We sell fitness equipment for the home and want to add an elliptical trainer whose handles move with the feet and whose slope is powered.
Buyers put it in a spare room, use it for half an hour at a time, and move it now and then.

1. Volume: 2,000 machines a year.
2. User: up to 120 kg, standing with full weight on one pedal, anywhere on its tread. Shoes up to 310 mm long and 105 mm wide.
3. Stride: at least 430 mm at every slope. The foot should rise no more than 220 mm.
4. Handles: each moving handle must take a push or pull of 350 N.
5. Feel: the motion must carry through both ends of the stride without a jerk, from 30 full strides a minute upward.
6. Resistance: set from the console, up to at least 350 W at 60 full strides a minute, for a half-hour session. The setting must not drift through wear.
7. Slope: adjustable from the console by at least 8 degrees with the user aboard. It must hold its setting with the power off.
8. Supply: household mains through a plug-in adapter, with no more than 24 V inside the machine.
9. Size in use: at most 1,950 mm long, 780 mm wide and 1,900 mm high, handles included at any point of their travel.
10. Mass: at most 120 kg. One person must be able to move it over a hard floor.
11. Packing: it must break down with hand tools so that nothing in the carton stands taller than 900 mm.
12. Console area: shows speed and hand pulse, and holds a tablet. A 74 mm sports bottle must be within reach.
13. Life: 1.5 million full strides without a cracked frame or linkage.

**Design reasoning**

**What the user's weight does**

A 120 kg user weighs 1,177 N; I design for 1,300 N on one pedal. The worst place is the rear edge of the tread, because the pedal overhangs its pivot. For the handles I take 400 N. Both loads reverse or repeat at every stride, so the welds matter more than the plain tubes.

**A long, flat path for the foot**

Pedals fixed straight to cranks would lift the foot as far as they carry it: 430 mm, against the 220 allowed. Instead each crank pin carries the front of a roller arm, whose rear end runs to and fro on a ramp. A 240 mm crank gives 2 x 240 = 480 mm of stride. The pedal pivots 678 mm behind the pin on a 958 mm arm, so it takes only 280/958 of the pin's rise, about 140 mm. Slope and pedal pitch bring the rise to about 180 mm at the tread's middle.

A pedal link runs 795 mm forward from the pedal pivot to the foot of a swing arm. It steadies the pedal's pitch and rocks the handle. Weight keeps the rollers on their tracks, and the crank limits all travel, so there are no return springs.

**Tubes in the foot's path**

With 1,300 N at the tread's rear edge, 334 mm behind the pivot, the pivot carries 1,300 x (795 + 334)/795 = 1,846 N.

- The roller arm is 38 x 4 tube in S355. It sees up to about 374 N m / 3,294 mm³ = 114 MPa.
- The pedal link is 50 x 5 in S355. It sees 1,300 x 334 / 7,245 = 60 MPa. A 35 x 4 tube would save about 5 kg, but would see 160 MPa at its collar's weld, where about 80 is allowed for 1.5 million cycles. The pedal pin is welded into a collar round the link, so the tube isn't drilled where it bends most.
- The handle is 32 x 2 tube. With the hand 150 mm below the tip, it sees 400 x 450 / 1,331 = 135 MPa of bending above its socket.

**Carrying through the ends of the stride**

A flywheel on the crank axle is the simple choice. Mine is an iron disc of 230 mm and about 8.4 kg, with an inertia of 0.0613 kg m². It turns 310/32 = 9.7 times as fast as the crank, so the user feels 94 times that inertia, 5.8 kg m². A ring on the crank axle at 350 mm radius would need 47 kg for the same effect and take the machine to about 151 kg. The step-up wins.

One stage does it: an eight-rib belt that bends round the 32 mm shaft. An idler on its back sets the tension. Pulley and flywheel sit on opposite sides of one 80 x 40 post, so their axes can be only 270 mm apart.

**Resistance without rubbing**

A friction pad would be compact, but it wears and its setting drifts. Four magnets on a pivoted steel shoe drag on an aluminium band round the flywheel instead, across a 3 mm gap. A spring pushes the shoe in; a small self-locking gear motor pulls it away by cable.

**Lifting the ramp with someone on it**

The ramp hinges at the rear stabiliser. At its front, the lifting eye rises 110 mm over the full range. An upright telescopic actuator would need that stroke inside the 141 mm between beam and lowered eye, leaving 31 mm for motor and ends. A track actuator that leans rearward from the beam does it with 84 mm of travel.

The load is greatest with the ramp low and the rollers forward: 1,383 N x 558 mm / 400 mm = about 1,900 N, against a rating of 3,000. The screw locks itself. At 4 mm/s the full range takes 21 s.

**Frame, mast and packing**

A 100 x 40 x 4 beam joins two stabilisers. Their feet stand 240 mm either side of centre, outside the pedals' edges at 217 mm. The 120 x 40 x 3 mast leans toward the user and carries the handles' axle. It ends in a flange with four M10 bolts, about 600 mm above the floor. A hatch in the housing, under a two-part boot, gives access to the bolts, so the housing stays closed when the mast comes off.

**How the pieces are made at 2,000 a year**

- **Frame and linkage:** sawn or bent stock tube with laser-cut plates, MIG welded and powder coated. This asks for stock sections, room for the torch and vents in closed hollows. Bearing housings are reamed after welding, because welding pulls them out of round.
- **Cranks:** laser-cut from 15 mm S355, then reamed and broached, and slit last so that the bore is still whole when it is finished.
- **Axles and pins:** turned from bar, with keyseats milled.
- **Flywheel:** sand-cast iron, turned all over where it runs.
- **Housing and covers:** injection-moulded ABS. Formed sheet could make the outer shape, but not the screw bosses and the tongue at the seam. Moulding asks for even walls (3 mm on large covers, 2.5 mm on small ones) and draft.
- **Large pulley:** moulded glass-filled nylon, with two slides for the grooves.

**Bought parts**

Ball bearings (6005 on the main axes, 6003 in the arms' eyes), belt, idler, track rollers, magnets, actuator, brake motor, display, keypad, pulse sensors, feet and fasteners. The supply is a 12 V, 60 W adapter; lift and brake motors together take 39 W.

**Order of assembly**

1. Weld, ream, tap and coat the frame, ramp, mast and arms.
2. Fit the crank axle and flywheel shaft with their bearings, then flywheel, belt, idler and brake.
3. Hinge the ramp and pin the actuator.
4. Run the wires, then close the stabiliser covers and housing.
5. Bolt the mast on through the hatch and fit the boot.
6. Working outward on each side: crank, disc, roller arm, pedal link, swing arm.
7. Fit bottle cage, console and tablet holder.

**Check against the brief**

None of the changes still asked for below is in the model yet; all hold up its release.

1. Volume: met; every process above suits 2,000 a year.
2. User: static strength is met in the arm and link tubes, at 114 MPa or less in bending against a yield of 355. The folded pedal bracket is estimated at 119 MPa in S355 and is to be tested. Shoes: met, with a tread floor of 348 x 118 mm.
3. Stride: met, 477 to 484 mm. Rise: met, about 180 mm at the tread's middle and 215 mm at its rear edge, on the steepest slope. The rollers keep 47 mm of spare track at the front on the steepest slope.
4. Handles: met, 135 MPa at 400 N.
5. Feel: to be tested. The flywheel stores about 114 J at 60 strides a minute, but only a quarter of that at 30.
6. Resistance: the peak is to be tested; I estimate 69 N m at the crank, or 69 x 6.28 = 433 W. Half an hour at 350 W is **missed**. With no cooling, 350 x 1,800 / (8.4 x 500) = 150 K; with losses I still expect the order of 100 K, too hot for magnets and housing. The housing has no vents, so full load is for bursts. Vents and a fan must cool the band, with the airflow to be worked out, and a heat sensor must ease the brake in time. Wear: met, as nothing rubs on the band.
7. Slope: met in travel and hold, 2.2 to 11.5 degrees, which is 9.3 degrees, held by the screw. Setting slope and resistance from the console is to be tested, once the controller's firmware is written.
8. Supply: met, 12 V.
9. Size: met, about 1,740 x 680 x 1,725 mm with the handles at their extremes.
10. Mass: met, 112 kg; the fan, guards, lock, stronger swing arm joints and easier lift must fit in the 8 kg left. Moving it alone is **missed**. The transport wheels sit ahead of the front feet and 5 mm off the floor, so they take over once the rear has risen about 0.17 m; 12 mm higher and 14 mm further back, they would need 0.65 m. But until they do, the machine tips on the edge of its front feet. Its weight lies about 615 mm behind that edge, and the rear is lifted 1,615 mm behind it, so the lift starts at about 1,099 x 615 / 1,615 = 419 N. That is too much to ask of one person at floor level. An easier lift has to be worked out, and one person must then test it.
11. Packing: met, 796 mm with the mast off.
12. Console area: met for the tablet, which rests on an 18 mm ledge. The bottle fits its cage, which has a 75 mm bore, but its reach isn't shown: the cage's ring is about 965 mm above the floor, on the mast. A user aboard must try it, and if it is too far the cage must move up the mast. The speed and pulse readings are to be tested, once the controller's firmware is written.
13. Life: **missed** at full load, and still to be tested. The welds decide it. Beside the one at the mast's axle, 400 N each way would give a 30 mm axle a stress range of 2 x 64 = 128 MPa, where about 80 is allowed for 1.5 million cycles. The axle is 40 mm there, which gives 128 x (30/40)³ = 54 MPa. Its 25 mm journals see more, 2 x 114,000 / 1,530 = 149 MPa at their shoulders. Those aren't welded, but no radius is drawn there, so radius and diameter have to be worked out. The link sees 60 MPa at its collar, and the roller arm 114 x 8/19 = 48 MPa at the lower edges of its welded cheeks. The pedal bracket's 119 MPa is too much if it falls at a weld, and the frame's welds have no sum yet; both must be worked out before release. The weakest joint found so far is the swing arm's bearing housing. The same 400 N bends the 32 x 4 tube below it by about 217 N m, a range of 2 x 217,000 / 2,199 = 197 MPa at the weld, and the handle's socket above it sees 2 x 212,000 / 2,540 = 167 MPa. So it relies on most strides being gentler, and a stronger joint on both sides of the housing has to be worked out.

Two more hazards stay open. The moving parts pass close to each other: the arm's tube clears the crank disc by 116 - 97 = 19 mm, so hands and children must be kept away in use. The crank cover on the arm's end runs only 101 - 97 = 4 mm from the disc, so the gap narrows on a finger. It must be made finger-safe along the whole arm, at a spacing to be worked out, the rollers need guards down to their tracks, and a key must lock the crank between sessions. And a hard jump onto the rear edge of a tread, at more than 355 / 119 = 3 times the design load, would bend the pedal's bracket, and soon the roller arm. The bracket is S355 to make that fall less likely; in S235 it would bend at about twice the load. The lift passes its 3,000 N rating sooner, at 3,000 / 1,900 = 1.6 times the load, so its holding strength must be checked too.

design.py (build123d, millimetres) builds the pieces and their assembly, and ends with product, the parts list, where each made piece names the folder of its shop programs. Its other words: bodies: what moves as one, the first standing still; joins: how the copies of a body hold; joints: a tree, each at 0 in the pose drawn; stops: copies that meet at the end of a range; loops: pins that close a linkage; couples: gears, screws, belts and cables; springs: their two ends; cables: drawn only; order: each copy with the way it comes from, and how far; show: about six seconds of the product at work; along: threaded on before the wire is fixed; in_place: wound, tied or threaded where it sits; carries: the load of its use; yearly: how many are made in a year; spec: the ratings, loads, sizes and flows of such a product; turn: leaves its place by turning. Part 1 of 3:

FILE: design.py
"""Front-drive elliptical trainer with an eddy-current brake and a powered ramp."""

from functools import cache, partial
from math import acos, asin, atan2, cos, degrees, radians, sin, sqrt, tan

from build123d import *


SIDES = LEFT, RIGHT = -1, 1
CUT, UP = Mode.SUBTRACT, (Align.CENTER, Align.CENTER, Align.MIN)
TAP_DRILL, TIGHT = {3: 2.5, 4: 3.3, 5: 4.2, 6: 5, 8: 6.8, 10: 8.5}, 0.02

# Base frame; box sections are width, height, wall
BEAM, SQUARE, POST, MAST_BOX, RAIL = (100, 40, 4), (40, 40, 3), (80, 40, 3), (120, 40, 3), (30, 30, 2.5)
BASE_Z, DECK, FRONT_X, REAR_X, STABILISER_L, FOOT_Y = 45, 65, -290, 1290, 520, 240
FLANK = POST[1] / 2
POST_TOP, FRONT_POST_X, BEARER_TOP, BEARER_L = 670, -200, 585, 250
FLANGE, FLANGE_BOLTS = (150, 100, 10), (90, 72)
RIVET_HOLE, RIVET_HEAD, WELD_NUT_HOLE = 7, 1, 12.5  # M5 rivet nut and DIN 929 M10 weld nut
RIVET_THREAD, LONG_RIVET_THREAD = (6.5, 12), (9, 14.5)  # from and to, under the head
WHEEL, WHEEL_Y, WHEEL_D, WHEEL_W, WHEEL_PIN, WHEEL_LUG_T, LUG_T = Vector(-360, 0, 38), 205, 66, 24, 30, 5, 8

# Drive
AXLE, STROKE_R, CRANK_Y, CRANK_T = Vector(0, 0, 356), 240, 72, 15
CRANK_W, CRANK_TAIL, CRANK_SLIT, CLAMP_X, BRACE_W, BRACE_T, BRACE_ROOT = 48, 33, 4, -21, 24, 3, 70
FLY, FLY_D, FLY_W, FLY_Y, FLY_HUB, FLY_BORE = Vector(0, 0, 626), 230, 32, 30, 22, 20
FLY_WEB, FLY_RIM_D, FLY_HUB_D = 14, 114, 46
HOUSING_D, HOUSING_Y, COLLAR_D, HUB_SEAT_D, SPACER, EYE_SPACER = 60, 26, 32, 30, (32, 26), (22, 18)  # spacers: outside, bore
SHIM = (35, 25, 1)  # DIN 988, behind the right crank and its key
KEY, CRANK_KEY = (6, 6, 16, 3.5, 2.8), (8, 7, 14, 4, 3.3)  # DIN 6885: width, height, length, depth in shaft and hub
PULLEY_D, PULLEY_W, PULLEY_WALL, PULLEY_BOLTS_R, PULLEY_SLEEVE, HUB_D, HUB_T = 310, 26, 4, 48, (10, 6.4), 120, 6
BELT_W, BELT_T, RIBS, RIB_PITCH, RIB_DEPTH, RIB_ROOT, RIB_ANGLE = 18.7, 3, 8, 2.34, 2.2, 0.5, 40  # ISO 9982 section PJ
BELT_Y, IDLER, PLATE_T, SENSOR_R, SENSOR_EAR = HOUSING_Y + PULLEY_W / 2, Vector(63, 0, 540), 5, 110, 20
B6003, B6005, IDLER_WHEEL = (17, 35, 10, 22.8), (25, 47, 12, 32), (20, 47, 22, 28.6)  # bore, outside, width, inner ring
BORE_CLIPS, CLIP_PLAY = {B6003: (37, 1.5, 3.4), B6005: (49.5, 1.75, 4.4)}, 0.1  # DIN 472: groove, thickness, breadth
HOUSING_BORE, EYE_BORE = B6005[1] + 0.02, B6003[1] - TIGHT  # H7 for retaining compound, and N7

# Brake, about the flywheel's axis
BAND_T, AIR_GAP, MAGNET_T, SHOE_T, SHOE_W, SHOE_ARC, SHOE_EYE = 3, 3, 3, 5, 30, (-66, 22), (16, 29.5, 8.2)
PIVOT_A, CABLE_A, SHOE_TAIL, BRAKE_SWING, SPRING_D, SPRING_WIRE, SPRING_L = 18, -62, 50, 6, 12, 1.2, 50
DRUM_R, DRUM_TURN, DRUM_REACH, SERVO, SERVO_EARS = 12, 56, 245, (70, 46, 16), 84
SHOE_R, SHOE_Z = FLY_D / 2 + BAND_T + AIR_GAP + MAGNET_T, FLY_Y + FLY_W / 2 - FLANK

# Ramp and lift
HINGE, SLOPE, RAMP_L, RAIL_TAIL, TRACK, TRACK_L = Vector(1250, 0, 82), 11.5, 690, 18, (20, 3), 610
LIFT_FOOT, LIFT_EYE, LIFT_TRAVEL, LIFT_L, SLIDER = Vector(335, 0, 100), Vector(-RAMP_L, 0, 98), (-84, 0), 400, (50, 48, 50)
TONGUE_W, HINGE_BAR_D, LUG_HOLE, BRIDGE = 30, 20, 10.3, (*RAIL[:2], 4)

# Linkage
ARM_Y, ARM_L, ARM_TUBE, ARM_KNEE, ARM_BEND = 135, 958, (38, 4), Vector(420, 0, 180), 380
EYE_D, EYE_L, ROLLER_D, ROLLER_Y, ROLLER_HUB, ROLLER_AXLE_D = 45, 44, 80, 50, 45, 18
ROLLER_W, ROLLER_GROOVE = 40, (24, 2)  # the groove straddles the track
HUB_AHEAD, HUB_ABOVE, PEDAL_HUB, CHEEK_T = 311, 48, (32, 116), 4
LINK_Y, LINK_L, LINK_TAIL, LINK_TUBE, LINK_COLLAR, FORK, SLEEVE = 225.5, 795, 200, (50, 5), (60, 50.2, 44), (52.5, 32, 3), (18, 44)
PEDAL_BUSH, KNUCKLE_BUSH, FORK_HOLES = (16, 22, 16, 28, 3), (10, 12, 10, 18, 1), (8.4, 10.2)  # bushes: bore, outside, length, flange
PEDAL_Y, PEDAL, PEDAL_TILT, PEDAL_MID, PEDAL_SEAT, PEDAL_SINK, BRACKET_W, BRACKET_T = 132, (400, 170), -7, 160, 42, 15, 137, 4
TREAD_RISE, TREAD_WELL = 6, 20  # the tread stands on ribs, above its screws' heads
PEDAL_RIB_X, PEDAL_RIB_H = 176, 32  # across the bracket, by the link's tail
PEDAL_RIM = [(-210, 30, 33), (-110, 30, 38), (-20, 24, 50), (80, 27, 60), (150, 34, 42), (210, 34, 30)]  # along, outer and inner height
PEDAL_SCREWS, SIDE_BOLTS = [(x, y) for x in (-96, 96) for y in (-35, 35)], [(75, 20, 6), (75, -2, 6), (195, 19, 8)]

# Mast and handles; paths are about the mast axle
PIVOT, RAKE, SWING_Y, SWING_A, SWING_TUBE, HAND_TUBE, BAR_TUBE, MAST_AXLE_D = Vector(12, 0, 1042), 26, 130, 62, (32, 4), (32, 2), (28, 2), 40
SOCKET_TUBE, SOCKET_L, SOCKET_BOLTS, SOCKET_SLIT = (38, 2.8), 112, (66, 98), (3, 48)  # slit: width, start
GRIP_D, GRIP_L, GRIP_RIBS, CAP_L, CAP_DEPTH = 40, 345, 40, 56, 36
CAGE_BORE, CAGE_WIRE, CAGE_LIP, CAGE_Z, CAGE_PLATE, CAGE_SCREWS = 75, 5, 35, (-100, -34), (-100, -24, 30, 3), [(-9, -50), (9, -84)]  # for a 74 mm sports bottle, which lies along the mast
CAGE_THREAD, CAGE_HOLE = 4, 4.5

# Console, tilted to the user
CONSOLE_AT, CONSOLE_TILT, CONSOLE, CONSOLE_HALF, NECK, NECK_AT = Vector(161, 0, 1366), 28, (180, 215), 24, (84, 205, 44), -40
MAST_DROP, BAR_AT, HEAD, HEAD_AT, HEAD_SCREWS = 17, -96, (48.2, 90, 36, 4), -22, (22, 64)
HOLDER, HOLDER_TILT, HOLDER_HALVES, STEM, STEM_SCREWS = (164, 162), 12, (17, 8), (44, 4, 42, 56), (28, 44)
KEY_DECK, BOARD_DROP, BOARD_T, LCD_LEVEL = (170, 92, 40), 10, 1.6, CONSOLE_HALF - 9
BOARD, BOARD_HOLES, BOARD_AT, LCD, LCD_HOLES, LCD_AT, KEYPAD_AT = (120, 90), (110, 80), -25, (83, 50), (88, 65), 45, -57
WINDOW = (104, 70, 2)
PLUGS = {  # first pin and angle of each plug on the board
    "supply": (-42, 33, 180), "lift": (11, 34, 0), "brake": (52, 30.4, 90), "lift position": (-52, -3, 90), "brake position": (-52, -16, 90),
    "speed": (-52, -27, 90), "keypad": (-22, -37, 0), "display": (2, -37, 0), "pulse": (52, -14, 90),
}

# Covers
WALL, BIG_WALL, RELIEF = 2.5, 3, 20
DRUM_D, DRUM_RISE, SHROUD_Y, RING_D, DISC_D, DISC_Y, DISC_H = 740, 52, 68, 700, 550, 97, 12
SKIRT, SOCKET_AT, SWITCH_AT = (-232, 255), (200, 82), (230, 96)
FRAME_SCREWS, JOINT_SCREWS = [(0, 130), (FRONT_POST_X, 195), (FRONT_POST_X, 390)], [(250, 330), (205, 510)]
SEAM_ARCS, SEAM_LIP = [(-40, 88), (142, 225)], (1.4, 3)  # tongue and rebate between the shrouds
HATCH = [(-268, 22), (-260, 44), (-246, 53), (-75, 53), (-44, 24)]  # under the boot, for the mast's foot and its bolts
BOOT = [((-294, 620), (60, 620), 66, 45), ((-240, 738), (26, 738), 63, 45), ((-194, 815), (-10, 796), 54, 36), ((-172, 838), (-24, 818), 32, 20)]  # front, rear, half width, corner
BOOT_SCREW, EAR_SCREW = (-196, 786), (-25, 789)
RING_SCREWS = [(x, z) for x in (-242, 242) for z in (-170, 170)]
DISC_PEGS, DISC_SCREWS = [(-110, k * 150) for k in SIDES], [(STROKE_R - 27, k * 11) for k in SIDES]  # the crank cover hides the screws
HOOD_Z, HOOD_SCREWS = 20, [(10, -90), (10, 90)]
FRONT_HOOD, REAR_HOOD, RAMP_HOOD = (110, 590, 82, 240, 95), (120, 590, 108, 420, 78), (90, 466, 46, 120, 35)  # width, length, height, raised middle, end dome
HOOD_SWEEP, WHEEL_ARCH, ARCH_RIM, CREASES = 60, (66, 62, 68), (4, 1.2), (-2, 16)
ROLLER_CAP, FOOT_COVER, PIVOT_COLLAR = (84, 17, 4), (66, 78, 6), (80, 25, 4)  # diameter, depth, edge radius
PIVOT_COVER, PIVOT_COVER_SCREWS = (38, 83), [(sum(SOCKET_BOLTS) / 2, y) for y in (-25, 25)]
GROMMET, ROLLER_SLEEVE, FOOT_SLEEVE, SOFT_FIT = (8, 12, 16, 2), (14.5, 9.5, 0, 6), (20.5, 15.5, 0, 7), 1  # rubber that grips pegs and screw heads
TIE_ZS, BUNDLE_D = (260, 440), 12
CRANK_COVER_SCREWS, ARM_SCREW, LINK_COVER_SCREWS = [(-33, 0)], (62, 0), [(-29, 8), (12, 29)]


# Places


def polar(r, angle):
    return Vector(r * cos(radians(angle)), r * sin(radians(angle)))


def heading(way):
    return degrees(atan2(way.Z, way.X))


def lean(at, angle):
    """A frame whose x axis rises by the angle."""
    return Pos(at) * Rot(0, -angle, 0)


def across(y, s):
    """A frame on side s with z pointing outward."""
    return Pos(0, s * y, 0) * Rot(-90 * s, 0, 0)


def spot(frame, *point):
    return (frame * Pos(*point)).position


def way(frame, *vector):
    return spot(frame, *vector) - frame.position


def inside(frame, point):
    return spot(frame.inverse(), point)


MAST, RAMP = lean(PIVOT, -RAKE), lean(HINGE, -SLOPE)
MAST_FOOT = (BEARER_TOP + 2 * FLANGE[2] - PIVOT.Z) / cos(radians(RAKE))
HARNESS_AT, HARNESS_D, COUPLER_D, WIRE_HOLE, BEAM_PORTS = MAST_FOOT + 55, 18, 20, 8, (410, 130)  # ways out for the wires
FLANGE_X = spot(MAST, 0, 0, MAST_FOOT).X
DESK = Location(Plane(CONSOLE_AT, x_dir=(0, 1, 0), z_dir=(cos(radians(CONSOLE_TILT)), 0, sin(radians(CONSOLE_TILT)))))
MAST_MITRE = 90 - RAKE - CONSOLE_TILT
BAR = spot(DESK, 0, BAR_AT, -CONSOLE_HALF - MAST_DROP)
MAST_TOP = inside(MAST, BAR).Z + inside(MAST, BAR).X * tan(radians(MAST_MITRE))
STEM_FOOT = DESK * Pos(0, CONSOLE[1] / 2 + 2)
STEM_HEAD = STEM_FOOT * Pos(0, 0, STEM[1]) * Rot(HOLDER_TILT, 0, 0) * Pos(0, 0, -STEM[1])
HOLDER_AT = 18 + HOLDER[1] / 2
TABLET = STEM_HEAD * Pos(0, HOLDER_AT)
FLIP, LEFTWARD, RIGHTWARD = Rot(0, 180, 0), across(0, LEFT), across(0, RIGHT)
LIFT_REACH = (spot(RAMP, LIFT_EYE) - LIFT_FOOT).length
STRUT = lean(LIFT_FOOT, heading(spot(RAMP, LIFT_EYE) - LIFT_FOOT))
RAIL_YS = [s * ARM_Y + k * ROLLER_Y for s in SIDES for k in SIDES]
HINGE_Y = RAIL_YS[-1] + RAIL[0] / 2 + 5
BRAKE = Pos(FLY) * across(FLANK, LEFT)
BAND_SCREWS = [Rot(0, 0, a) * Pos(FLY_D / 2, 0, FLY_W / 2) * Rot(0, 90, 0) for a in (60, 180, 300)]
SHOE_PIVOT = polar(SHOE_R + SHOE_T + SHOE_EYE[0] / 2, PIVOT_A)
SHOE_STOPS = [Vector(r, 8 - SHOE_TAIL).rotate(Axis.Z, SHOE_ARC[0]) for r in (SHOE_R - 4, SHOE_R + SHOE_T + 4)]
STOPS = [SHOE_STOPS[0], SHOE_PIVOT + (SHOE_STOPS[1] - SHOE_PIVOT).rotate(Axis.Z, BRAKE_SWING)]
PULLEY_BOLTS = [polar(PULLEY_BOLTS_R, a) for a in range(0, 360, 60)]
DRUM = polar(DRUM_REACH, CABLE_A) + polar(DRUM_R, CABLE_A + 90)
PULL = Pos(0, 0, SHOE_Z) * Rot(0, 0, CABLE_A) * Rot(0, 90, 0) * Pos(0, 0, SHOE_R + SHOE_T)
HUB_ON_ARM = lean((ARM_L, 0, 0), heading(Vector(ARM_L, 0) - ARM_KNEE)) * Pos(-HUB_AHEAD, 0, HUB_ABOVE)
HUB_Y = PEDAL_Y - BRACKET_W / 2 + 0.25
SWING_FOOT = Vector(-127, 0, -812)


def linkage(s):
    """Frames of the crank, roller arm, pedal link and swing arm of one side."""
    crank = lean(AXLE, 90 * s)
    pin = spot(crank, STROKE_R, 0, 0)
    drop = inside(RAMP, pin).Z - (RAIL[1] / 2 + TRACK[1] + ROLLER_D / 2)
    arm = lean(pin, -SLOPE - degrees(asin(drop / ARM_L)))
    hub = spot(arm * HUB_ON_ARM, 0, 0, 0)
    span, r = hub - PIVOT, SWING_FOOT.length
    angle = heading(span) - degrees(acos((span.length**2 + r**2 - LINK_L**2) / (2 * span.length * r)))
    swing = lean(PIVOT, angle - heading(SWING_FOOT))
    knuckle = spot(swing, SWING_FOOT)
    return crank, arm, lean(knuckle, heading(hub - knuckle)), swing


CRANK, ARM, LINK, SWING = ({s: linkage(s)[k] for s in SIDES} for k in range(4))
STEP = {s: LINK[s] * lean((LINK_L, 0, 0), PEDAL_TILT) for s in SIDES}
UPPER = {s: SWING[s] * lean((0, s * SWING_Y, 0), SWING_A) for s in SIDES}
HOUSINGS, EYES = [Pos(AXLE), Pos(FLY), *UPPER.values()], [ARM[s] * Pos(0, s * ARM_Y, 0) for s in SIDES]
ROLLERS = [ARM[s] * Pos(ARM_L, s * ARM_Y, 0) * across(ROLLER_Y - ROLLER_HUB / 2, k) for s in SIDES for k in SIDES]
KNUCKLE = {s: LINK[s] * Pos(0, s * LINK_Y, 0) for s in SIDES}
FACE = {s: Location(Plane(AXLE, x_dir=(-s, 0, 0), z_dir=(0, s, 0))) for s in SIDES}


# Paths of bent tube and wire: corner points and bend radii


def along_swing(length, s):
    return spot(lean((0, s * SWING_Y, 0), SWING_A), length, 0, 0)


def swing_path(s):
    last = Vector(-280, s * LINK_Y, -532)
    foot = SWING_FOOT + (0, s * LINK_Y, 0)
    return [along_swing(0, s), along_swing(-150, s), Vector(-120, s * LINK_Y, -212), last, foot + (foot - last).normalized() * 18], [64, 64, 300]


def handle_path(s):
    return [along_swing(HOUSING_D / 2 + 2, s), along_swing(190, s), Vector(296, s * 316, 172), Vector(252, s * 321, 440), Vector(122, s * 284, 650)], [64, 64, 500]


TIP = {s: SWING[s] * Location(Plane(handle_path(s)[0][-1], z_dir=handle_path(s)[0][-1] - handle_path(s)[0][-2])) for s in SIDES}
SPLIT = {s: ARM[s] * lean((0, s * ARM_Y, 0), heading(ARM_KNEE)) * Rot(90 + 90 * s, 0, 0) for s in SIDES}  # the right crank cover is the left one turned over
ARM_PATH = [Vector(), ARM_KNEE, Vector(ARM_L, 0) + (Vector(ARM_L, 0) - ARM_KNEE).normalized() * 22], [ARM_BEND]
ARM_TAIL = {s: ARM[s] * Pos(0, s * ARM_Y) * Location(Plane(ARM_PATH[0][-1], z_dir=ARM_PATH[0][-1] - ARM_KNEE)) for s in SIDES}
BAR_HALF = [Vector(0, 84, 0), Vector(152, 196, 14), Vector(78, 194, 246)]
BAR_PATH = [*(Vector(p.X, -p.Y, p.Z) for p in BAR_HALF[::-1]), *BAR_HALF], [56] * 4
BAR_ENDS = [Pos(BAR) * Location(Plane(BAR_PATH[0][a], x_dir=(BAR_PATH[0][a] - BAR_PATH[0][b]).cross(Vector(0, -1, 0)), z_dir=BAR_PATH[0][a] - BAR_PATH[0][b])) for a, b in ((0, 1), (-1, -2))]
PULSE = [end * Pos(0, 0, -85) * Rot(0, 90, 0) * Pos(0, 0, BAR_TUBE[0] / 2) for end in BAR_ENDS]
PULSE_SPIGOT = 20  # takes the leads into the bar
BAR_PORT = DESK * Pos(inside(DESK, BAR)) * across(BAR_TUBE[0] / 2, RIGHT)
CAGE_T = MAST_BOX[0] / 2 + CAGE_PLATE[3] + CAGE_WIRE / 2
CAGE_D = CAGE_BORE + CAGE_WIRE
CAGE_OUT = CAGE_T + CAGE_D + CAGE_WIRE
LIP = lean((CAGE_OUT, 0, CAGE_Z[1] + CAGE_WIRE), 90 - CAGE_LIP)
CRADLE_PATH = [Vector(CAGE_T, 0, CAGE_Z[0] + 30), Vector(CAGE_T, 0, CAGE_Z[0]), Vector(CAGE_OUT, 0, CAGE_Z[0]), LIP.position, spot(LIP, 16, 0, 0)], [8, 8, 8]

# Turned pieces: steps of diameter, from, to
CLIP = 23.9, -HOUSING_Y - 1.3, -HOUSING_Y  # DIN 471 groove
BETWEEN = HOUSING_Y - B6005[2]
WAIST = 24.7, -BETWEEN, BETWEEN  # relief between the bearings' seats
AXLE_END, PULLEY_Y, PIVOT_PLAY = CRANK_Y + CRANK_T - 0.5, HOUSING_Y + PULLEY_W, 0.2
HUB_SHOULDER = PULLEY_Y - PULLEY_WALL - HUB_T
SEAT_D = B6005[0] + 0.01  # k5
AXLE_STEPS = [(24.98, -AXLE_END, -HOUSING_Y - 1), (SEAT_D, -HOUSING_Y - 1, HOUSING_Y), (COLLAR_D, HOUSING_Y, HUB_SHOULDER), (HUB_SEAT_D, HUB_SHOULDER, CRANK_Y - SHIM[2]), (24.98, CRANK_Y - SHIM[2], AXLE_END)]
SHAFT_STEPS = [(FLY_BORE - 0.02, -FLY_Y - FLY_HUB + 0.5, -FLY_Y), (SEAT_D, -FLY_Y, HOUSING_Y), (COLLAR_D, HOUSING_Y, PULLEY_Y)]
IDLER_Y = BELT_Y - IDLER_WHEEL[2] / 2
STUD_STEPS = [(26, FLANK + PLATE_T, IDLER_Y), (19.98, IDLER_Y, IDLER_Y + IDLER_WHEEL[2] - 0.3)]
PIN_END, JOURNAL_END = ARM_Y + EYE_L / 2 - 0.5, SWING_Y + HOUSING_Y + PIVOT_PLAY  # the crank pin ends short, so that its bolt clamps the inner rings
PIN_STEPS = [(19.9, CRANK_Y + 2, CRANK_Y + CRANK_T), (30, CRANK_Y + CRANK_T, DISC_Y + 2), (22, DISC_Y + 2, ARM_Y - EYE_L / 2), (16.99, ARM_Y - EYE_L / 2, PIN_END)]
SHOULDER_Y = SWING_Y - HOUSING_Y  # narrow shoulders, which touch only the bearings' inner rings
MAST_AXLE_STEPS = [(24.98, -JOURNAL_END, -SHOULDER_Y), (30, -SHOULDER_Y, 4 - SHOULDER_Y), (MAST_AXLE_D, 4 - SHOULDER_Y, SHOULDER_Y - 4), (30, SHOULDER_Y - 4, SHOULDER_Y), (24.98, SHOULDER_Y, JOURNAL_END)]
ROLLER_IN, ROLLER_OUT = ROLLER_Y - ROLLER_HUB / 2, ROLLER_Y + ROLLER_HUB / 2
ROLLER_AXLE_STEPS = [(11.97, 0.3 - ROLLER_OUT, -ROLLER_IN), (ROLLER_AXLE_D, -ROLLER_IN, ROLLER_IN), (11.97, ROLLER_IN, ROLLER_OUT - 0.3)]
PEDAL_PIN_STEPS = [(15.95, HUB_Y - 0.25, HUB_Y + PEDAL_HUB[1] + 6.25), (22, HUB_Y + PEDAL_HUB[1] + 6.25, LINK_Y - LINK_TUBE[0] / 2)]

CAP_OUTLINE = [(44, 0), (52, 38), (47, 42), (0, CAP_L)]
THREAD_DEPTH, DRILL_DEPTH = 18, 24
RIB_ZS = [BELT_Y + (k - (RIBS - 1) / 2) * RIB_PITCH for k in range(RIBS)]
KEY_Z, KEYWAY_TOP, CRANK_KEYWAY_TOP = -FLY_Y - FLY_HUB / 2, FLY_BORE / 2 + KEY[4], B6005[0] / 2 + CRANK_KEY[4]
STUD_BORE, BAND_THREAD, BAND_BORE = 8.5, (7, 10), FLY_D + 0.1


# Features that many pieces share


def rod(d, start, end, mode=Mode.ADD):
    with Locations((0, 0, start)):
        Cylinder(d / 2, end - start, align=UP, mode=mode)


def cross_hole(d, *points, length=400):
    with Locations(*points):
        Cylinder(d / 2, length, rotation=(90, 0, 0), mode=CUT)


def through(d, *points):
    with Locations(*points):
        Cylinder(d / 2, 400, mode=CUT)


def tapped_end(d, z, way):
    with Locations(Plane((0, 0, z), z_dir=(0, 0, -way))):
        Cylinder(d / 2, THREAD_DEPTH, align=UP, mode=CUT)
        Cylinder(TAP_DRILL[d] / 2, DRILL_DEPTH, align=UP, mode=CUT)


def notch(x, y, length, width, height):
    """A drafted gap in a moulded rim."""
    with BuildPart() as p:
        with BuildSketch(Plane.XY.offset(-1)), Locations((x, y)):
            Rectangle(length, width)
        extrude(amount=height + 1, taper=2)
    add(p.part, mode=CUT)


def box_tube(plane, section, start, end):
    w, h, wall = section
    with BuildPart() as p:
        with BuildSketch(plane.offset(start)):
            RectangleRounded(w, h, wall + 2)
            RectangleRounded(w - 2 * wall, h - 2 * wall, 2, mode=CUT)
        extrude(amount=end - start)
    return p.part

def sleeve(d, bore, start, end):
    with BuildPart() as p:
        rod(d, start, end)
        rod(bore, start, end, CUT)
    return p.part


def centre_line(points, radii):
    with BuildLine() as line:
        FilletPolyline(*points, radius=radii)
    return line.wire()


def bent_tube(line, d, wall=0):
    with BuildPart() as p:
        with BuildSketch(Plane(line @ 0, z_dir=line % 0)):
            Circle(d / 2)
            if wall:
                Circle(d / 2 - wall, mode=CUT)
        sweep(path=line)
    return p.part


def outline(steps, edge=0.5):
    """Diameters and lengths along a stepped shaft, with its outer corners chamfered."""
    sizes, points = [0, *(step[0] for step in steps), 0], []
    for before, (d, start, end), after in zip(sizes, steps, sizes[2:]):
        points += [(max(d - 2 * edge, before), start), (d, start + edge)] if d > before else [(d, start)]
        points += [(d, end - edge), (max(d - 2 * edge, after), end)] if d > after else [(d, end)]
    return list(dict.fromkeys(points))


def revolved(points):
    with BuildPart() as p:
        with BuildSketch(Plane.XZ):
            Polygon(*[(d / 2, z) for d, z in [(0, points[0][1]), *points, (0, points[-1][1])]], align=None)
        revolve()
    return p.part


def clip_groove(length, bearing):
    """Diameter, start and end of the groove behind a bearing that lies flush in a tube's end."""
    d, t, _ = BORE_CLIPS[bearing]
    end = length / 2 - bearing[2] - CLIP_PLAY
    return d, end - t - CLIP_PLAY, end


def seated_tube(d, bore, length, bearing):
    """A tube with one bore for two ball bearings, and a circlip's groove behind each."""
    groove, start, end = clip_groove(length, bearing)
    with BuildPart() as p:
        add(revolved(outline([(d, -length / 2, length / 2)])))
        through(bore, (0, 0))
        rod(groove, start, end, CUT)
        rod(groove, -end, -start, CUT)
    return p.part


def belt_grooves(d):
    half = RIB_ROOT / 2 + RIB_DEPTH * tan(radians(RIB_ANGLE / 2))
    with BuildPart() as p:
        with BuildSketch(Plane.XZ), Locations(*[(d / 2, z) for z in RIB_ZS]):
            Polygon((0, half), (-RIB_DEPTH, RIB_ROOT / 2), (-RIB_DEPTH, -RIB_ROOT / 2), (0, -half), align=None)
        revolve()
    return p.part


def hull(*circles):
    """The outline round a ring of circles (x, y, radius), anticlockwise; a negative radius bends it inward."""
    runs = []
    for (x, y, r), (u, v, q) in zip(circles, circles[1:] + circles[:1]):
        way = Vector(u - x, v - y)
        angle = degrees(atan2(way.Y, way.X) - acos((r - q) / way.length))
        runs.append((Vector(x, y) + polar(r, angle), Vector(u, v) + polar(q, angle)))
    with BuildSketch() as sketch:
        with BuildLine():
            for (a, b), (c, _) in zip(runs, runs[1:] + runs[:1]):
                Line(a, b)
                if (c - b).length > 0.01:
                    TangentArc(b, c, tangent=b - a)
        make_face()
    return sketch.sketch


def lug(base, eye, r, hole, thickness):
    """A plate that stands on its edge along x, with a round eye."""
    with BuildPart() as p:
        extrude(hull((-base / 2, 0, 0), (base / 2, 0, 0), (*eye, r)), thickness, dir=(0, 0, 1))
        through(hole, eye)
    return p.part


def channel(width, t, start, end, flange):
    """A folded U: the web lies on z = 0 from start to end, and the flanges rise to the outline (x, z)."""
    with BuildPart() as p:
        with BuildSketch(Plane.YZ.offset(start)), Locations((0, 100)):
            RectangleRounded(width, 200, 2.5 * t)
            RectangleRounded(width - 2 * t, 200 - 2 * t, 1.5 * t, mode=CUT)
        extrude(amount=end - start)
        with BuildSketch(Plane.XZ):
            Polygon((start, 0), (end, 0), *flange, align=None)
        extrude(amount=width, both=True, mode=Mode.INTERSECT)
    return p.part


def dome(plan, depth, radius, w=0, draft=2):
    """A drafted body with a rounded top, set in by the wall w."""
    with BuildPart() as p:
        extrude(Face(plan.face().outer_wire().offset_2d(-w)) if w else plan.face(), depth - w, dir=(0, 0, 1), taper=draft)
        fillet(p.edges().group_by(Axis.Z)[-1], radius - w)
    return p.part


def wells(d, floor, points, w):
    """Sinks screw wells whose floors stand on the given level."""
    for point in points:
        with Locations(Pos(*point, floor + (WALL if not w else 0))):
            Cone(d / 2 + 0.8 * w, d / 2 + 0.8 * w + 1.8, 100, align=UP, mode=CUT)


def bosses(points, pilot=2.8, level=0, relief=0):
    """Drafted screw bosses that rise from the level; a tall one is relieved below its pilot hole."""
    mouth = pilot / 2 + (1.1 if relief else 0)
    with BuildPart() as p, Locations(Pos(0, 0, level)), Locations(*points):
        Cone(mouth + 1.7, mouth + 2.6, 85, align=UP)
        with Locations((0, 0, relief)):
            Cone(pilot / 2, pilot / 2 - 0.7, 85, align=UP, mode=CUT)
        if relief:
            Cone(mouth, mouth - 0.35, relief, align=UP, mode=CUT)
    return p.part


def shell(body, *posts, wall=WALL):
    """The body hollowed to its wall, round the posts that stay in it."""
    with BuildPart() as room:
        add(body(w=wall))
        for post in posts:
            add(post, mode=CUT)
    with BuildPart() as p:
        add(body())
        add(room.part, mode=CUT)
    return p.part


def grid(size, y=0):
    return [(i * size[0] / 2, y + k * size[1] / 2) for i in SIDES for k in SIDES]


def rounded(length, width, r):
    with BuildSketch() as sketch:
        RectangleRounded(length, width, r)
    return sketch.sketch


def circle(d):
    with BuildSketch() as sketch:
        Circle(d / 2)
    return sketch.sketch


# Base frame


def make_beam():
    with BuildPart() as p:
        add(box_tube(Plane.YZ, BEAM, FRONT_X + SQUARE[0] / 2, REAR_X - SQUARE[0] / 2))
        through(6, (0, 0), (FRONT_POST_X, 0))  # vents for beam and posts
        with Locations(*[(x, 0) for x in BEAM_PORTS]):
            rod(HARNESS_D, 0, BEAM[1], CUT)
    return p.part


def make_stabiliser():
    with BuildPart() as p:
        add(box_tube(Plane.ZX, SQUARE, -STABILISER_L / 2, STABILISER_L / 2))
        with Locations(*[(0, s * FOOT_Y) for s in SIDES]):
            rod(WELD_NUT_HOLE, -30, 0, CUT)
        with Locations(*HOOD_SCREWS):
            rod(RIVET_HOLE, 0, 30, CUT)
    return p.part


def make_post():
    with BuildPart() as p:
        add(box_tube(Plane.XY, POST, DECK, POST_TOP))
        cross_hole(HOUSING_D + 0.2, AXLE, FLY)
        cross_hole(RIVET_HOLE, (0, 0, FRAME_SCREWS[0][1]))
        cross_hole(3, (SENSOR_EAR, FLANK, AXLE.Z - SENSOR_R), length=10)
    return p.part


def make_front_post():
    with BuildPart() as p:
        add(box_tube(Plane.XY, SQUARE, DECK, BEARER_TOP - SQUARE[1]))
        cross_hole(RIVET_HOLE, *[(0, 0, z) for _, z in FRAME_SCREWS[1:]])
    return p.part


def make_bearer():
    return box_tube(Plane.YZ, SQUARE, -BEARER_L, 0)


def make_flange(hole):
    with BuildPart() as p:
        extrude(rounded(*FLANGE[:2], 14), FLANGE[2])
        through(hole, *grid(FLANGE_BOLTS))
    return p.part


def make_bearing_housing():
    return seated_tube(HOUSING_D, HOUSING_BORE, 2 * HOUSING_Y, B6005)


def make_wheel_lug():
    return lug(28, (WHEEL.Z - BASE_Z, FRONT_X - SQUARE[0] / 2 - WHEEL.X), 10, 8.4, WHEEL_LUG_T)


def make_hinge_lug():
    with BuildPart() as p:
        face = REAR_X - SQUARE[0] / 2 - HINGE.X
        extrude(hull((face, 32 - HINGE.Z, 0), (face, DECK - HINGE.Z, 0), (0, 0, 15), (-4, -30, 4)), LUG_T, dir=(0, 0, 1))
        through(LUG_HOLE, (0, 0))
    return p.part


def make_foot_lug():
    return lug(50, (0, LIFT_FOOT.Z - DECK), 16, LUG_HOLE, LUG_T)


def make_idler_plate():
    with BuildPart() as p:
        with BuildSketch():
            RectangleRounded(90, 44, 5)
            with Locations((7, 0)):  # takes up 14 mm of belt, and gives 5 to fit it
                SlotCenterToCenter(42, 8.5, mode=CUT)
        extrude(amount=PLATE_T)
    return p.part


# Drive


def make_crank_axle():
    width, _, _, depth, _ = CRANK_KEY
    with BuildPart() as p:
        add(revolved(outline(AXLE_STEPS)))
        add(sleeve(30, *WAIST), mode=CUT)
        for way in SIDES:
            tapped_end(8, way * AXLE_END, way)
            with BuildSketch(Plane.YZ.offset(-way * (B6005[0] / 2 - depth))), Locations((0, way * (CRANK_Y + CRANK_T / 2))):
                SlotCenterToCenter(CRANK_T, width, rotation=90)
            extrude(amount=-way * 10, mode=CUT)
    return p.part


def make_bearing_spacer():
    return sleeve(*SPACER, -BETWEEN, BETWEEN)


def make_crank_spacer():
    return sleeve(*SPACER, HOUSING_Y, CRANK_Y)


def make_pulley_hub():
    with BuildPart() as p:
        add(sleeve(HUB_D, HUB_SEAT_D + 0.2, 0, HUB_T))
        through(6, *PULLEY_BOLTS)
    return p.part


def pulley_body(w=0):
    rim = PULLEY_D / 2 - 1.4 * w
    with BuildPart() as p:
        if w:
            Cone(rim, rim - 0.4, PULLEY_W - w, align=UP)
        else:
            Cylinder(rim, PULLEY_W, align=UP)
            add(Pos(0, 0, -HOUSING_Y) * belt_grooves(PULLEY_D), mode=CUT)
    return p.part


def make_pulley():
    with BuildPart() as p:
        add(shell(pulley_body, wall=PULLEY_WALL))
        with BuildSketch(Plane.XY.offset(PULLEY_W - PULLEY_WALL)), PolarLocations(107, 12, 15):
            Rectangle(88, 2.8)
        extrude(amount=-9, taper=1)
        with Locations((SENSOR_R, 0, 2)):
            Cone(7, 7.3, PULLEY_W - PULLEY_WALL - 2, align=UP)
            rod(10.2, 0, 4, CUT)
            Cone(4, 3.8, PULLEY_W - PULLEY_WALL - 2, align=UP, mode=CUT)
        through(HUB_SEAT_D + 0.2, (0, 0))
        through(PULLEY_SLEEVE[0] - 0.08, *PULLEY_BOLTS)
    return p.part


def crank_blank():
    x, y = 4 - CRANK_TAIL, CRANK_W / 2 - 4
    with BuildPart() as p:
        extrude(hull((x, y, 4), (x, -y, 4), (STROKE_R, 0, CRANK_W / 2)), CRANK_T, dir=(0, 0, 1))
        through(B6005[0], (0, 0))
        through(20.1, (STROKE_R, 0))
        through(5, *DISC_SCREWS)
    return p.part


def make_crank():
    """Keyed, and slit so that a screw clamps it on the axle."""
    with BuildPart() as p:
        add(crank_blank())
        Box(CRANK_KEYWAY_TOP, CRANK_KEY[0], CRANK_T, align=(Align.MIN, Align.CENTER, Align.MIN), mode=CUT)
        Box(CRANK_TAIL, CRANK_SLIT, CRANK_T, align=(Align.MAX, Align.CENTER, Align.MIN), mode=CUT)
        cross_hole(8.5, (CLAMP_X, 0, CRANK_T / 2))
    return p.part


def make_disc_brace():
    r = BRACE_W / 2
    with BuildPart() as p:
        with BuildSketch():
            for peg in DISC_PEGS:
                add(hull((BRACE_ROOT, 0, r), (*peg, r)))
        extrude(amount=BRACE_T)
        through(GROMMET[1] + 0.2, *DISC_PEGS)
    return p.part


def make_crank_pin():
    with BuildPart() as p:
        add(revolved(outline(PIN_STEPS)))
        tapped_end(8, PIN_END, 1)
    return p.part


def make_flywheel_shaft():
    with BuildPart() as p:
        add(revolved(outline(SHAFT_STEPS)))
        add([sleeve(30, *CLIP), sleeve(30, *WAIST), belt_grooves(COLLAR_D)], mode=CUT)
        tapped_end(8, SHAFT_STEPS[0][1], -1)
        with BuildSketch(Plane.YZ.offset(FLY_BORE / 2 - KEY[3])), Locations((0, KEY_Z)):
            SlotOverall(KEY[2], KEY[0], rotation=90)
        extrude(amount=5, mode=CUT)
    return p.part


def flywheel_pocket():
    with BuildPart() as p:
        with BuildSketch(Plane.XZ) as sketch:
            hub, rim, top = FLY_HUB_D / 2, FLY_RIM_D / 2, FLY_W + 10
            Polygon((hub + 2, FLY_WEB), (rim - 2, FLY_WEB), (rim + 1, top), (hub - 1, top), align=None)
            fillet(sketch.vertices().group_by(Axis.Y)[0], 5)
        revolve()
    return p.part


def make_flywheel():
    with BuildPart() as p:
        add(revolved(outline([(FLY_D, 0, FLY_W)])))
        add(flywheel_pocket(), mode=CUT)
        rod(FLY_HUB_D + 10, FLY_HUB, FLY_W, CUT)
        through(FLY_BORE, (0, 0))
        Box(KEYWAY_TOP, KEY[0], FLY_HUB, align=(Align.MIN, Align.CENTER, Align.MIN), mode=CUT)
        with Locations(*BAND_SCREWS):
            for d, depth in zip((3, TAP_DRILL[3]), BAND_THREAD):
                rod(d, -depth, 1, CUT)
    return p.part


def make_conductor_band():
    with BuildPart() as p:
        add(sleeve(FLY_D + 2 * BAND_T, BAND_BORE, 1, FLY_W - 1))
        with Locations(*[place * Pos(0, 0, BAND_T) for place in BAND_SCREWS]):
            CounterSinkHole(1.7, 3.45, BAND_T + 1, 90)
    return p.part


def make_idler_stud():
    with BuildPart() as p:
        add(revolved(outline(STUD_STEPS)))
        through(STUD_BORE, (0, 0))
    return p.part


def make_belt():
    """The ribs, which lie in the pulleys' grooves, are left off"""
    def run(t):
        return hull((AXLE.X, AXLE.Z, PULLEY_D / 2 + t), (IDLER.X, IDLER.Z, t - BELT_T - IDLER_WHEEL[1] / 2), (FLY.X, FLY.Z, COLLAR_D / 2 + t))

    with BuildPart() as p:
        with BuildSketch():
            add(run(BELT_T))
            add(run(0), mode=CUT)
        extrude(amount=BELT_W / 2, both=True)
    return p.part


# Brake


def make_brake_plate():
    with BuildPart() as p:
        with BuildSketch() as sketch:
            Polygon((22, -45), (-8, -125), (30, -242), (180, -242), (160, 58), (118, 58), align=None)
            fillet(sketch.vertices(), 8)
        extrude(amount=PLATE_T)
        through(6.4, SHOE_PIVOT)
        through(8 - TIGHT, *STOPS)
        through(4, *[DRUM + (k * SERVO_EARS / 2, 0) for k in SIDES])
    return p.part


def make_spring_seat():
    return lug(24, (0, SHOE_Z - PLATE_T), 10, 5, PLATE_T)


def arc_bar(r, t, width, start, end):
    with BuildPart() as p:
        with BuildSketch(Plane.XZ.rotated((0, 0, start))), Locations((r + t / 2, SHOE_Z)):
            Rectangle(t, width)
        revolve(revolution_arc=end - start)
    return p.part


def make_brake_shoe():
    with BuildPart() as p:
        add(arc_bar(SHOE_R, SHOE_T, SHOE_W, *SHOE_ARC))
        with Locations(Rot(0, 0, SHOE_ARC[0]) * Pos(SHOE_R, 0, SHOE_Z)):  # a straight tail, between the stop pins
            Box(SHOE_T, SHOE_TAIL, SHOE_W, align=(Align.MIN, Align.MAX, Align.CENTER))
        with Locations(PULL):
            Cylinder(2.5, 20, mode=CUT)
    return p.part


def make_shoe_eye():
    return sleeve(SHOE_EYE[0], SHOE_EYE[2], 0, SHOE_EYE[1])


def make_brake_spring():
    return sleeve(SPRING_D, SPRING_D - 2 * SPRING_WIRE, 0, SPRING_L)


# Ramp


def make_rail():
    with BuildPart() as p:
        add(box_tube(Plane.YZ, RAIL, RAIL[0] / 2 - RAMP_L, RAIL_TAIL))
        cross_hole(HINGE_BAR_D + 0.2, (0, 0, 0))
    return p.part


def make_track():
    with BuildPart() as p:
        Box(TRACK_L, *TRACK, align=(Align.MAX, Align.CENTER, Align.MIN))
    return p.part


def make_ramp_bridge():
    with BuildPart() as p:
        add(box_tube(Plane.ZX, BRIDGE, -HINGE_Y, HINGE_Y))
        with Locations(*[(0, y) for _, y in HOOD_SCREWS]):
            rod(RIVET_HOLE, 0, 30, CUT)
    return p.part


def make_hinge_bar():
    with BuildPart() as p:
        rod(HINGE_BAR_D, -HINGE_Y, HINGE_Y)
        for way in SIDES:
            tapped_end(8, way * HINGE_Y, way)
    return p.part


def make_lift_lug():
    return lug(RAIL[0], (0, LIFT_EYE.Z - RAIL[1] / 2), 15, LUG_HOLE, LUG_T)


# Linkage


def make_eye():
    return seated_tube(EYE_D, EYE_BORE, EYE_L, B6003)


def make_eye_spacer():
    return sleeve(*EYE_SPACER, B6003[2] - EYE_L / 2, EYE_L / 2 - B6003[2])


def make_roller_arm():
    with BuildPart() as p:
        add(bent_tube(centre_line(*ARM_PATH), *ARM_TUBE))
        cross_hole(EYE_D, (0, 0, 0))
        cross_hole(ROLLER_AXLE_D + 0.2, (ARM_L, 0, 0))
        with Locations(lean((0, 0, 0), heading(ARM_KNEE))):
            through(4, ARM_SCREW)
    return p.part


def make_roller_axle():
    with BuildPart() as p:
        add(revolved(outline(ROLLER_AXLE_STEPS)))
        for way in SIDES:
            tapped_end(6, way * ROLLER_AXLE_STEPS[-1][2], way)
    return p.part


def make_hub_cheek():
    return lug(70, (0, HUB_ABOVE + 8), 23, PEDAL_HUB[0] + 0.2, CHEEK_T)


def make_pedal_hub():
    return sleeve(PEDAL_HUB[0], PEDAL_BUSH[1], 0, PEDAL_HUB[1])


def make_pedal_link():
    return sleeve(LINK_TUBE[0], LINK_TUBE[0] - 2 * LINK_TUBE[1], FORK[1], LINK_L + LINK_TAIL)


def make_link_collar():
    """Takes the pedal pin, so that the link is not drilled where it bends most."""
    d, bore, length = LINK_COLLAR
    with BuildPart() as p:
        add(sleeve(d, bore, -length / 2, length / 2))
        cross_hole(PEDAL_PIN_STEPS[1][0] + 0.2, (0, d / 2, 0), length=d)
    return p.part

def make_fork():
    width, reach, t = FORK
    foot = LINK_TUBE[0] / 2 + 3  # the web stands out above and below the link, for the weld
    with BuildPart() as p:
        add(channel(width, t, -foot, foot, [(foot, t + 2), (19, 12), (19, reach), (9, reach + 14), (-9, reach + 14), (-19, reach), (-19, 12), (-foot, t + 2)]))
        for s, d in zip(SIDES, FORK_HOLES):
            cross_hole(d, (0, s * width / 2, reach), length=width)
    return p.part


def make_pedal_pin():
    with BuildPart() as p:
        add(revolved(outline(PEDAL_PIN_STEPS)))
        tapped_end(8, PEDAL_PIN_STEPS[0][1], -1)
    return p.part


def make_pedal_bracket():
    with BuildPart() as p:
        add(channel(BRACKET_W, BRACKET_T, 0, 2 * PEDAL_MID, [(2 * PEDAL_MID, 16), (290, 16), (215, 38), (35, 58), (35, 16), (0, 16)]))
        for x, z, d in SIDE_BOLTS:
            cross_hole(d + 0.6, (x, 0, PEDAL_SEAT - z))
        through(6.6, *[(PEDAL_MID + x, y) for x, y in [*PEDAL_SCREWS, (0, 0)]])  # the middle one clears the pedal's gate
    return p.part

def make_pedal_rib():
    """Welded in the bracket, along its web and both flanges; it carries the foot across to the link."""
    with BuildPart() as p:
        with BuildSketch() as sketch:
            Rectangle(BRACKET_W - 2 * BRACKET_T - 0.4, PEDAL_RIB_H, align=(Align.CENTER, Align.MIN))
            fillet(sketch.vertices().group_by(Axis.Y)[0], 1.5 * BRACKET_T + 0.5)
        extrude(amount=BRACKET_T)
    return p.part


def make_side_plate():
    with BuildPart() as p:
        extrude(hull((0, 0, 22), (210, 10, 6), (262, 28, 4), (62, 28, 4)), BRACKET_T, dir=(0, 0, 1))
        through(8.5, (0, 0))
        for x, z, d in SIDE_BOLTS:
            through(d + 0.6, (x, z))
    return p.part


def pedal_tub(w=0):
    floor = BIG_WALL - PEDAL_SINK - w
    with BuildPart() as p:
        extrude(Plane.XY.offset(floor + TREAD_RISE) * rounded(PEDAL[0] - 52 + 2 * w, PEDAL[1] - 52 + 2 * w, 35 + w), 80, taper=-8)
        with Locations(*[(x, y, floor) for x, y in PEDAL_SCREWS]):
            Cone(TREAD_WELL / 2 + w, TREAD_WELL / 2 + w + 0.2, TREAD_RISE, align=UP)
    return p.part


def pedal_body(s, w=0):
    with BuildPart() as p:
        extrude(rounded(PEDAL[0] - 2 * w, PEDAL[1] - 2 * w, 60 - w), 66, taper=3)
        for y, k in ((s * 90, 1), (-s * 90, 2)):
            with BuildSketch(Plane.XZ.offset(-y)):
                with BuildLine():
                    rim = Spline(*[(row[0], row[k] - w) for row in PEDAL_RIM])
                    Polyline(rim @ 1, (PEDAL_RIM[-1][0], 90), (PEDAL_RIM[0][0], 90), rim @ 0)
                make_face()
        loft(ruled=True, mode=CUT)
        add(pedal_tub(w), mode=CUT)
    return p.part


def make_pedal(s):
    with BuildPart() as p:
        add(pedal_tub(BIG_WALL))
        split(bisect_by=Plane.XY, keep=Keep.BOTTOM)
        with BuildSketch(Plane.XY.offset(TREAD_RISE - PEDAL_SINK)), GridLocations(0, 17.5, 1, 7):
            Rectangle(2 * PEDAL_MID - 24, 1.8)
        extrude(amount=-TREAD_RISE, taper=1)
        with Locations((0, 0, -PEDAL_SINK)):  # a pip for the gate
            Cone(2.5, 2.6, TREAD_RISE, align=UP)
        add(pedal_tub(), mode=CUT)
        add(shell(partial(pedal_body, s), wall=BIG_WALL))
        with BuildSketch(Plane.XY.offset(BIG_WALL + TREAD_RISE - PEDAL_SINK)), GridLocations(32, 0, 10, 1):
            SlotOverall(90, 3, rotation=90)
        extrude(amount=1.2)
        through(6.6, *PEDAL_SCREWS)
    return p.part


def make_swing_arm(s):
    with BuildPart() as p:
        add(bent_tube(centre_line(*swing_path(s)), *SWING_TUBE))
        cross_hole(HOUSING_D, along_swing(0, s))
        cross_hole(SLEEVE[0] + 0.2, SWING_FOOT + (0, s * LINK_Y, 0))
    return p.part


def make_knuckle_sleeve():
    return sleeve(SLEEVE[0], KNUCKLE_BUSH[1], -SLEEVE[1] / 2, SLEEVE[1] / 2)


def make_handle_socket():
    """Slit, so that its bolts draw it tight; they lie across the push and pull."""
    with BuildPart() as p:
        with BuildSketch(Plane.YZ):
            Circle(SOCKET_TUBE[0] / 2)
            Circle(SOCKET_TUBE[0] / 2 - SOCKET_TUBE[1], mode=CUT)
        extrude(amount=SOCKET_L)
        cross_hole(HOUSING_D, (0, 0, 0))
        cross_hole(6.6, *[(x, 0) for x in SOCKET_BOLTS])
        with BuildSketch():
            SlotCenterPoint((SOCKET_L, 0), (SOCKET_SLIT[1], 0), SOCKET_SLIT[0])
        extrude(amount=SOCKET_TUBE[0], mode=CUT)
    return p.part


def make_handle(s):
    with BuildPart() as p:
        add(bent_tube(centre_line(*handle_path(s)), *HAND_TUBE))
        cross_hole(6.6, *[along_swing(x, s) for x in SOCKET_BOLTS], length=50)
    return p.part


def make_handle_cap():
    with BuildPart() as p:
        with BuildSketch(Plane.XZ):
            with BuildLine():
                foot, wide, brow, top = [(d / 2, z) for d, z in CAP_OUTLINE]
                Polyline(top, (0, 0), foot, wide, brow)
                TangentArc(top, brow, tangent=(1, 0))
            make_face()
        revolve()
        rod(HAND_TUBE[0] + 0.2, 0, CAP_DEPTH, CUT)
    return p.part


# Mast


def make_mast():
    with BuildPart() as p:
        add(box_tube(Plane.XY, MAST_BOX, MAST_FOOT - 50, MAST_TOP + 50))
        split(bisect_by=Plane(lean((0, 0, MAST_FOOT), RAKE)))
        split(bisect_by=Plane(lean((0, 0, MAST_TOP), -MAST_MITRE)), keep=Keep.BOTTOM)
        cross_hole(MAST_AXLE_D + 0.2, (0, 0, 0))
        cross_hole(BAR_TUBE[0], inside(MAST, BAR))
        cross_hole(COUPLER_D, (0, 0, HARNESS_AT))
        with Locations(*[Pos(MAST_BOX[0] / 2, *at) * Rot(0, 90, 0) for at in CAGE_SCREWS]):
            Cylinder(CAGE_THREAD / 2, 10, mode=CUT)
    return p.part


def make_mast_axle():
    with BuildPart() as p:
        add(revolved(outline(MAST_AXLE_STEPS)))
        for way in SIDES:
            tapped_end(10, way * JOURNAL_END, way)
    return p.part


def make_mast_head():
    width, length, depth, t = HEAD
    with BuildPart() as p:
        add(channel(width, t, -length / 2, length / 2, [(length / 2, depth), (-length / 2 + 25, depth), (-length / 2, 20)]))
        through(4, *grid(HEAD_SCREWS[::-1]))
        through(HARNESS_D, (0, 0))
    return p.part


def make_handlebar():
    with BuildPart() as p:
        add(bent_tube(centre_line(*BAR_PATH), *BAR_TUBE))
        with Locations(*[Pos(-BAR) * place for place in PULSE]):
            Cylinder(1.4, 10, mode=CUT)
        with Locations(*[Pos(-BAR) * place for place in (BAR_PORT, *(sensor * Pos(PULSE_SPIGOT, 0) for sensor in PULSE))]):
            Cylinder(WIRE_HOLE / 2, 10, mode=CUT)
    return p.part


def make_cage_plate():
    start, end, width, t = CAGE_PLATE
    with BuildPart() as p:
        with Locations((0, 0, start)):
            Box(t, width, end - start, align=(Align.MIN, Align.CENTER, Align.MIN))
        with Locations(*[Pos(0, *at) * Rot(0, 90, 0) for at in CAGE_SCREWS]):
            Cylinder(CAGE_HOLE / 2, 10, mode=CUT)
    return p.part


def make_cage_cradle():
    return bent_tube(centre_line(*CRADLE_PATH), CAGE_WIRE)


def make_cage_ring():
    with BuildPart() as p:
        Torus(CAGE_D / 2, CAGE_WIRE / 2)
    return p.part


# Console


CONSOLE_SCREWS, NECK_SCREWS, HOLDER_SCREWS = grid((130, 160)), [(-14, 42), (14, 42)], [(-55, 0), (55, 0)]
STEM_LOW, STEM_HIGH = ([(k * 11, y) for k in SIDES] for y in (-STEM_SCREWS[0], STEM_SCREWS[1]))


def console_back_body(w=0):
    return dome(rounded(*CONSOLE, 26), CONSOLE_HALF, 18, w)


def make_console_back():
    stem = [(x, CONSOLE[1] / 2 + 2 + y) for x, y in STEM_LOW]
    with BuildPart() as p:
        add(shell(console_back_body, bosses(CONSOLE_SCREWS), bosses(grid(BOARD_HOLES, BOARD_AT), 2.3, BOARD_DROP), bosses(stem, level=STEM[1])))
        notch(0, CONSOLE[1] / 2, STEM[0] + 1, 12, STEM[1] + 0.3)
        through(4.5, *grid(HEAD_SCREWS, HEAD_AT))
        through(3.9, *NECK_SCREWS)
        through(HARNESS_D + 4, (0, HEAD_AT))
    return p.part


def console_face_body(w=0):
    with BuildPart() as p:
        add(dome(rounded(*CONSOLE, 26), CONSOLE_HALF, 10, w))
        add(Pos(0, KEYPAD_AT) * dome(rounded(*KEY_DECK[:2], 22), KEY_DECK[2], 12, w, draft=4))
        wells(8.5, 0, CONSOLE_SCREWS, w)
    return p.part


def make_console_face():
    with BuildPart() as p:
        add(shell(console_face_body, bosses(grid(LCD_HOLES, LCD_AT), 1.7, LCD_LEVEL)))
        through(3.9, *CONSOLE_SCREWS)
        with Locations((0, LCD_AT, CONSOLE_HALF)):
            Box(LCD[0] + 0.6, LCD[1] + 0.6, 2 * WALL + 0.2, mode=CUT)
        with Locations((0, KEYPAD_AT, KEY_DECK[2])):  # slot for the keypad's tail
            Box(20, 4, 10, mode=CUT)
    return p.part


def make_window():
    """Stuck on all round its edge, it seals the display's opening."""
    with BuildPart() as p:
        extrude(rounded(*WINDOW[:2], 5), WINDOW[2])
    return p.part


def neck_body(w=0):
    return dome(rounded(*NECK[:2], 22), NECK[2], 12, w, draft=8)


def make_neck():
    with BuildPart() as p:
        add(shell(neck_body, bosses([(x, y - NECK_AT) for x, y in NECK_SCREWS], relief=RELIEF)))
        front = inside(DESK, spot(MAST, -MAST_BOX[0] / 2, 0, 0))
        edge = front.Y + (-CONSOLE_HALF - NECK[2] + WALL - front.Z) * tan(radians(MAST_MITRE)) - NECK_AT
        notch(0, edge + 3 - 100, MAST_BOX[1] + 4.5, 200, NECK[2] + 1)
        with BuildSketch(Plane.YZ), Locations((BAR_AT - NECK_AT, 0)):
            add(hull((0, -10, BAR_TUBE[0] / 2 + 2.5), (0, MAST_DROP, BAR_TUBE[0] / 2 + 1.5)))
        extrude(amount=NECK[0], both=True, mode=CUT)
    return p.part


def make_holder_stem():
    width, t, low, high = STEM
    with BuildPart() as p:
        with BuildSketch(Plane.YZ), Locations((0, -t / 2)):
            Rectangle(low, t, align=(Align.MAX, Align.CENTER))
        extrude(amount=width / 2, both=True)
        revolve(p.faces().sort_by(Axis.Y)[-1], Axis((0, 0, t), (1, 0, 0)), HOLDER_TILT)
        extrude(p.faces().filter_by(GeomType.PLANE).sort_by(Axis.Y)[-1], high)
        through(4, *STEM_LOW)
        with Locations(STEM_FOOT.inverse() * STEM_HEAD):
            through(4, *STEM_HIGH)
    return p.part


def holder_plan():
    half, top = HOLDER[0] / 2, HOLDER[1] / 2
    with BuildSketch() as sketch:
        with BuildLine():
            Polyline((-half, top - 18), (-half, -top), (half, -top), (half, top - 18))
            ThreePointArc((half, top - 18), (0, top), (-half, top - 18))
        make_face()
        fillet(sketch.vertices(), 14)
    return sketch.sketch


def holder_back_body(w=0):
    return dome(holder_plan(), HOLDER_HALVES[0], 8, w)


def make_holder_back():
    with BuildPart() as p:
        add(shell(holder_back_body, bosses(HOLDER_SCREWS), bosses([(x, y - HOLDER_AT) for x, y in STEM_HIGH], level=STEM[1])))
        notch(0, -HOLDER[1] / 2, STEM[0] + 1, 12, STEM[1] + 0.3)
    return p.part
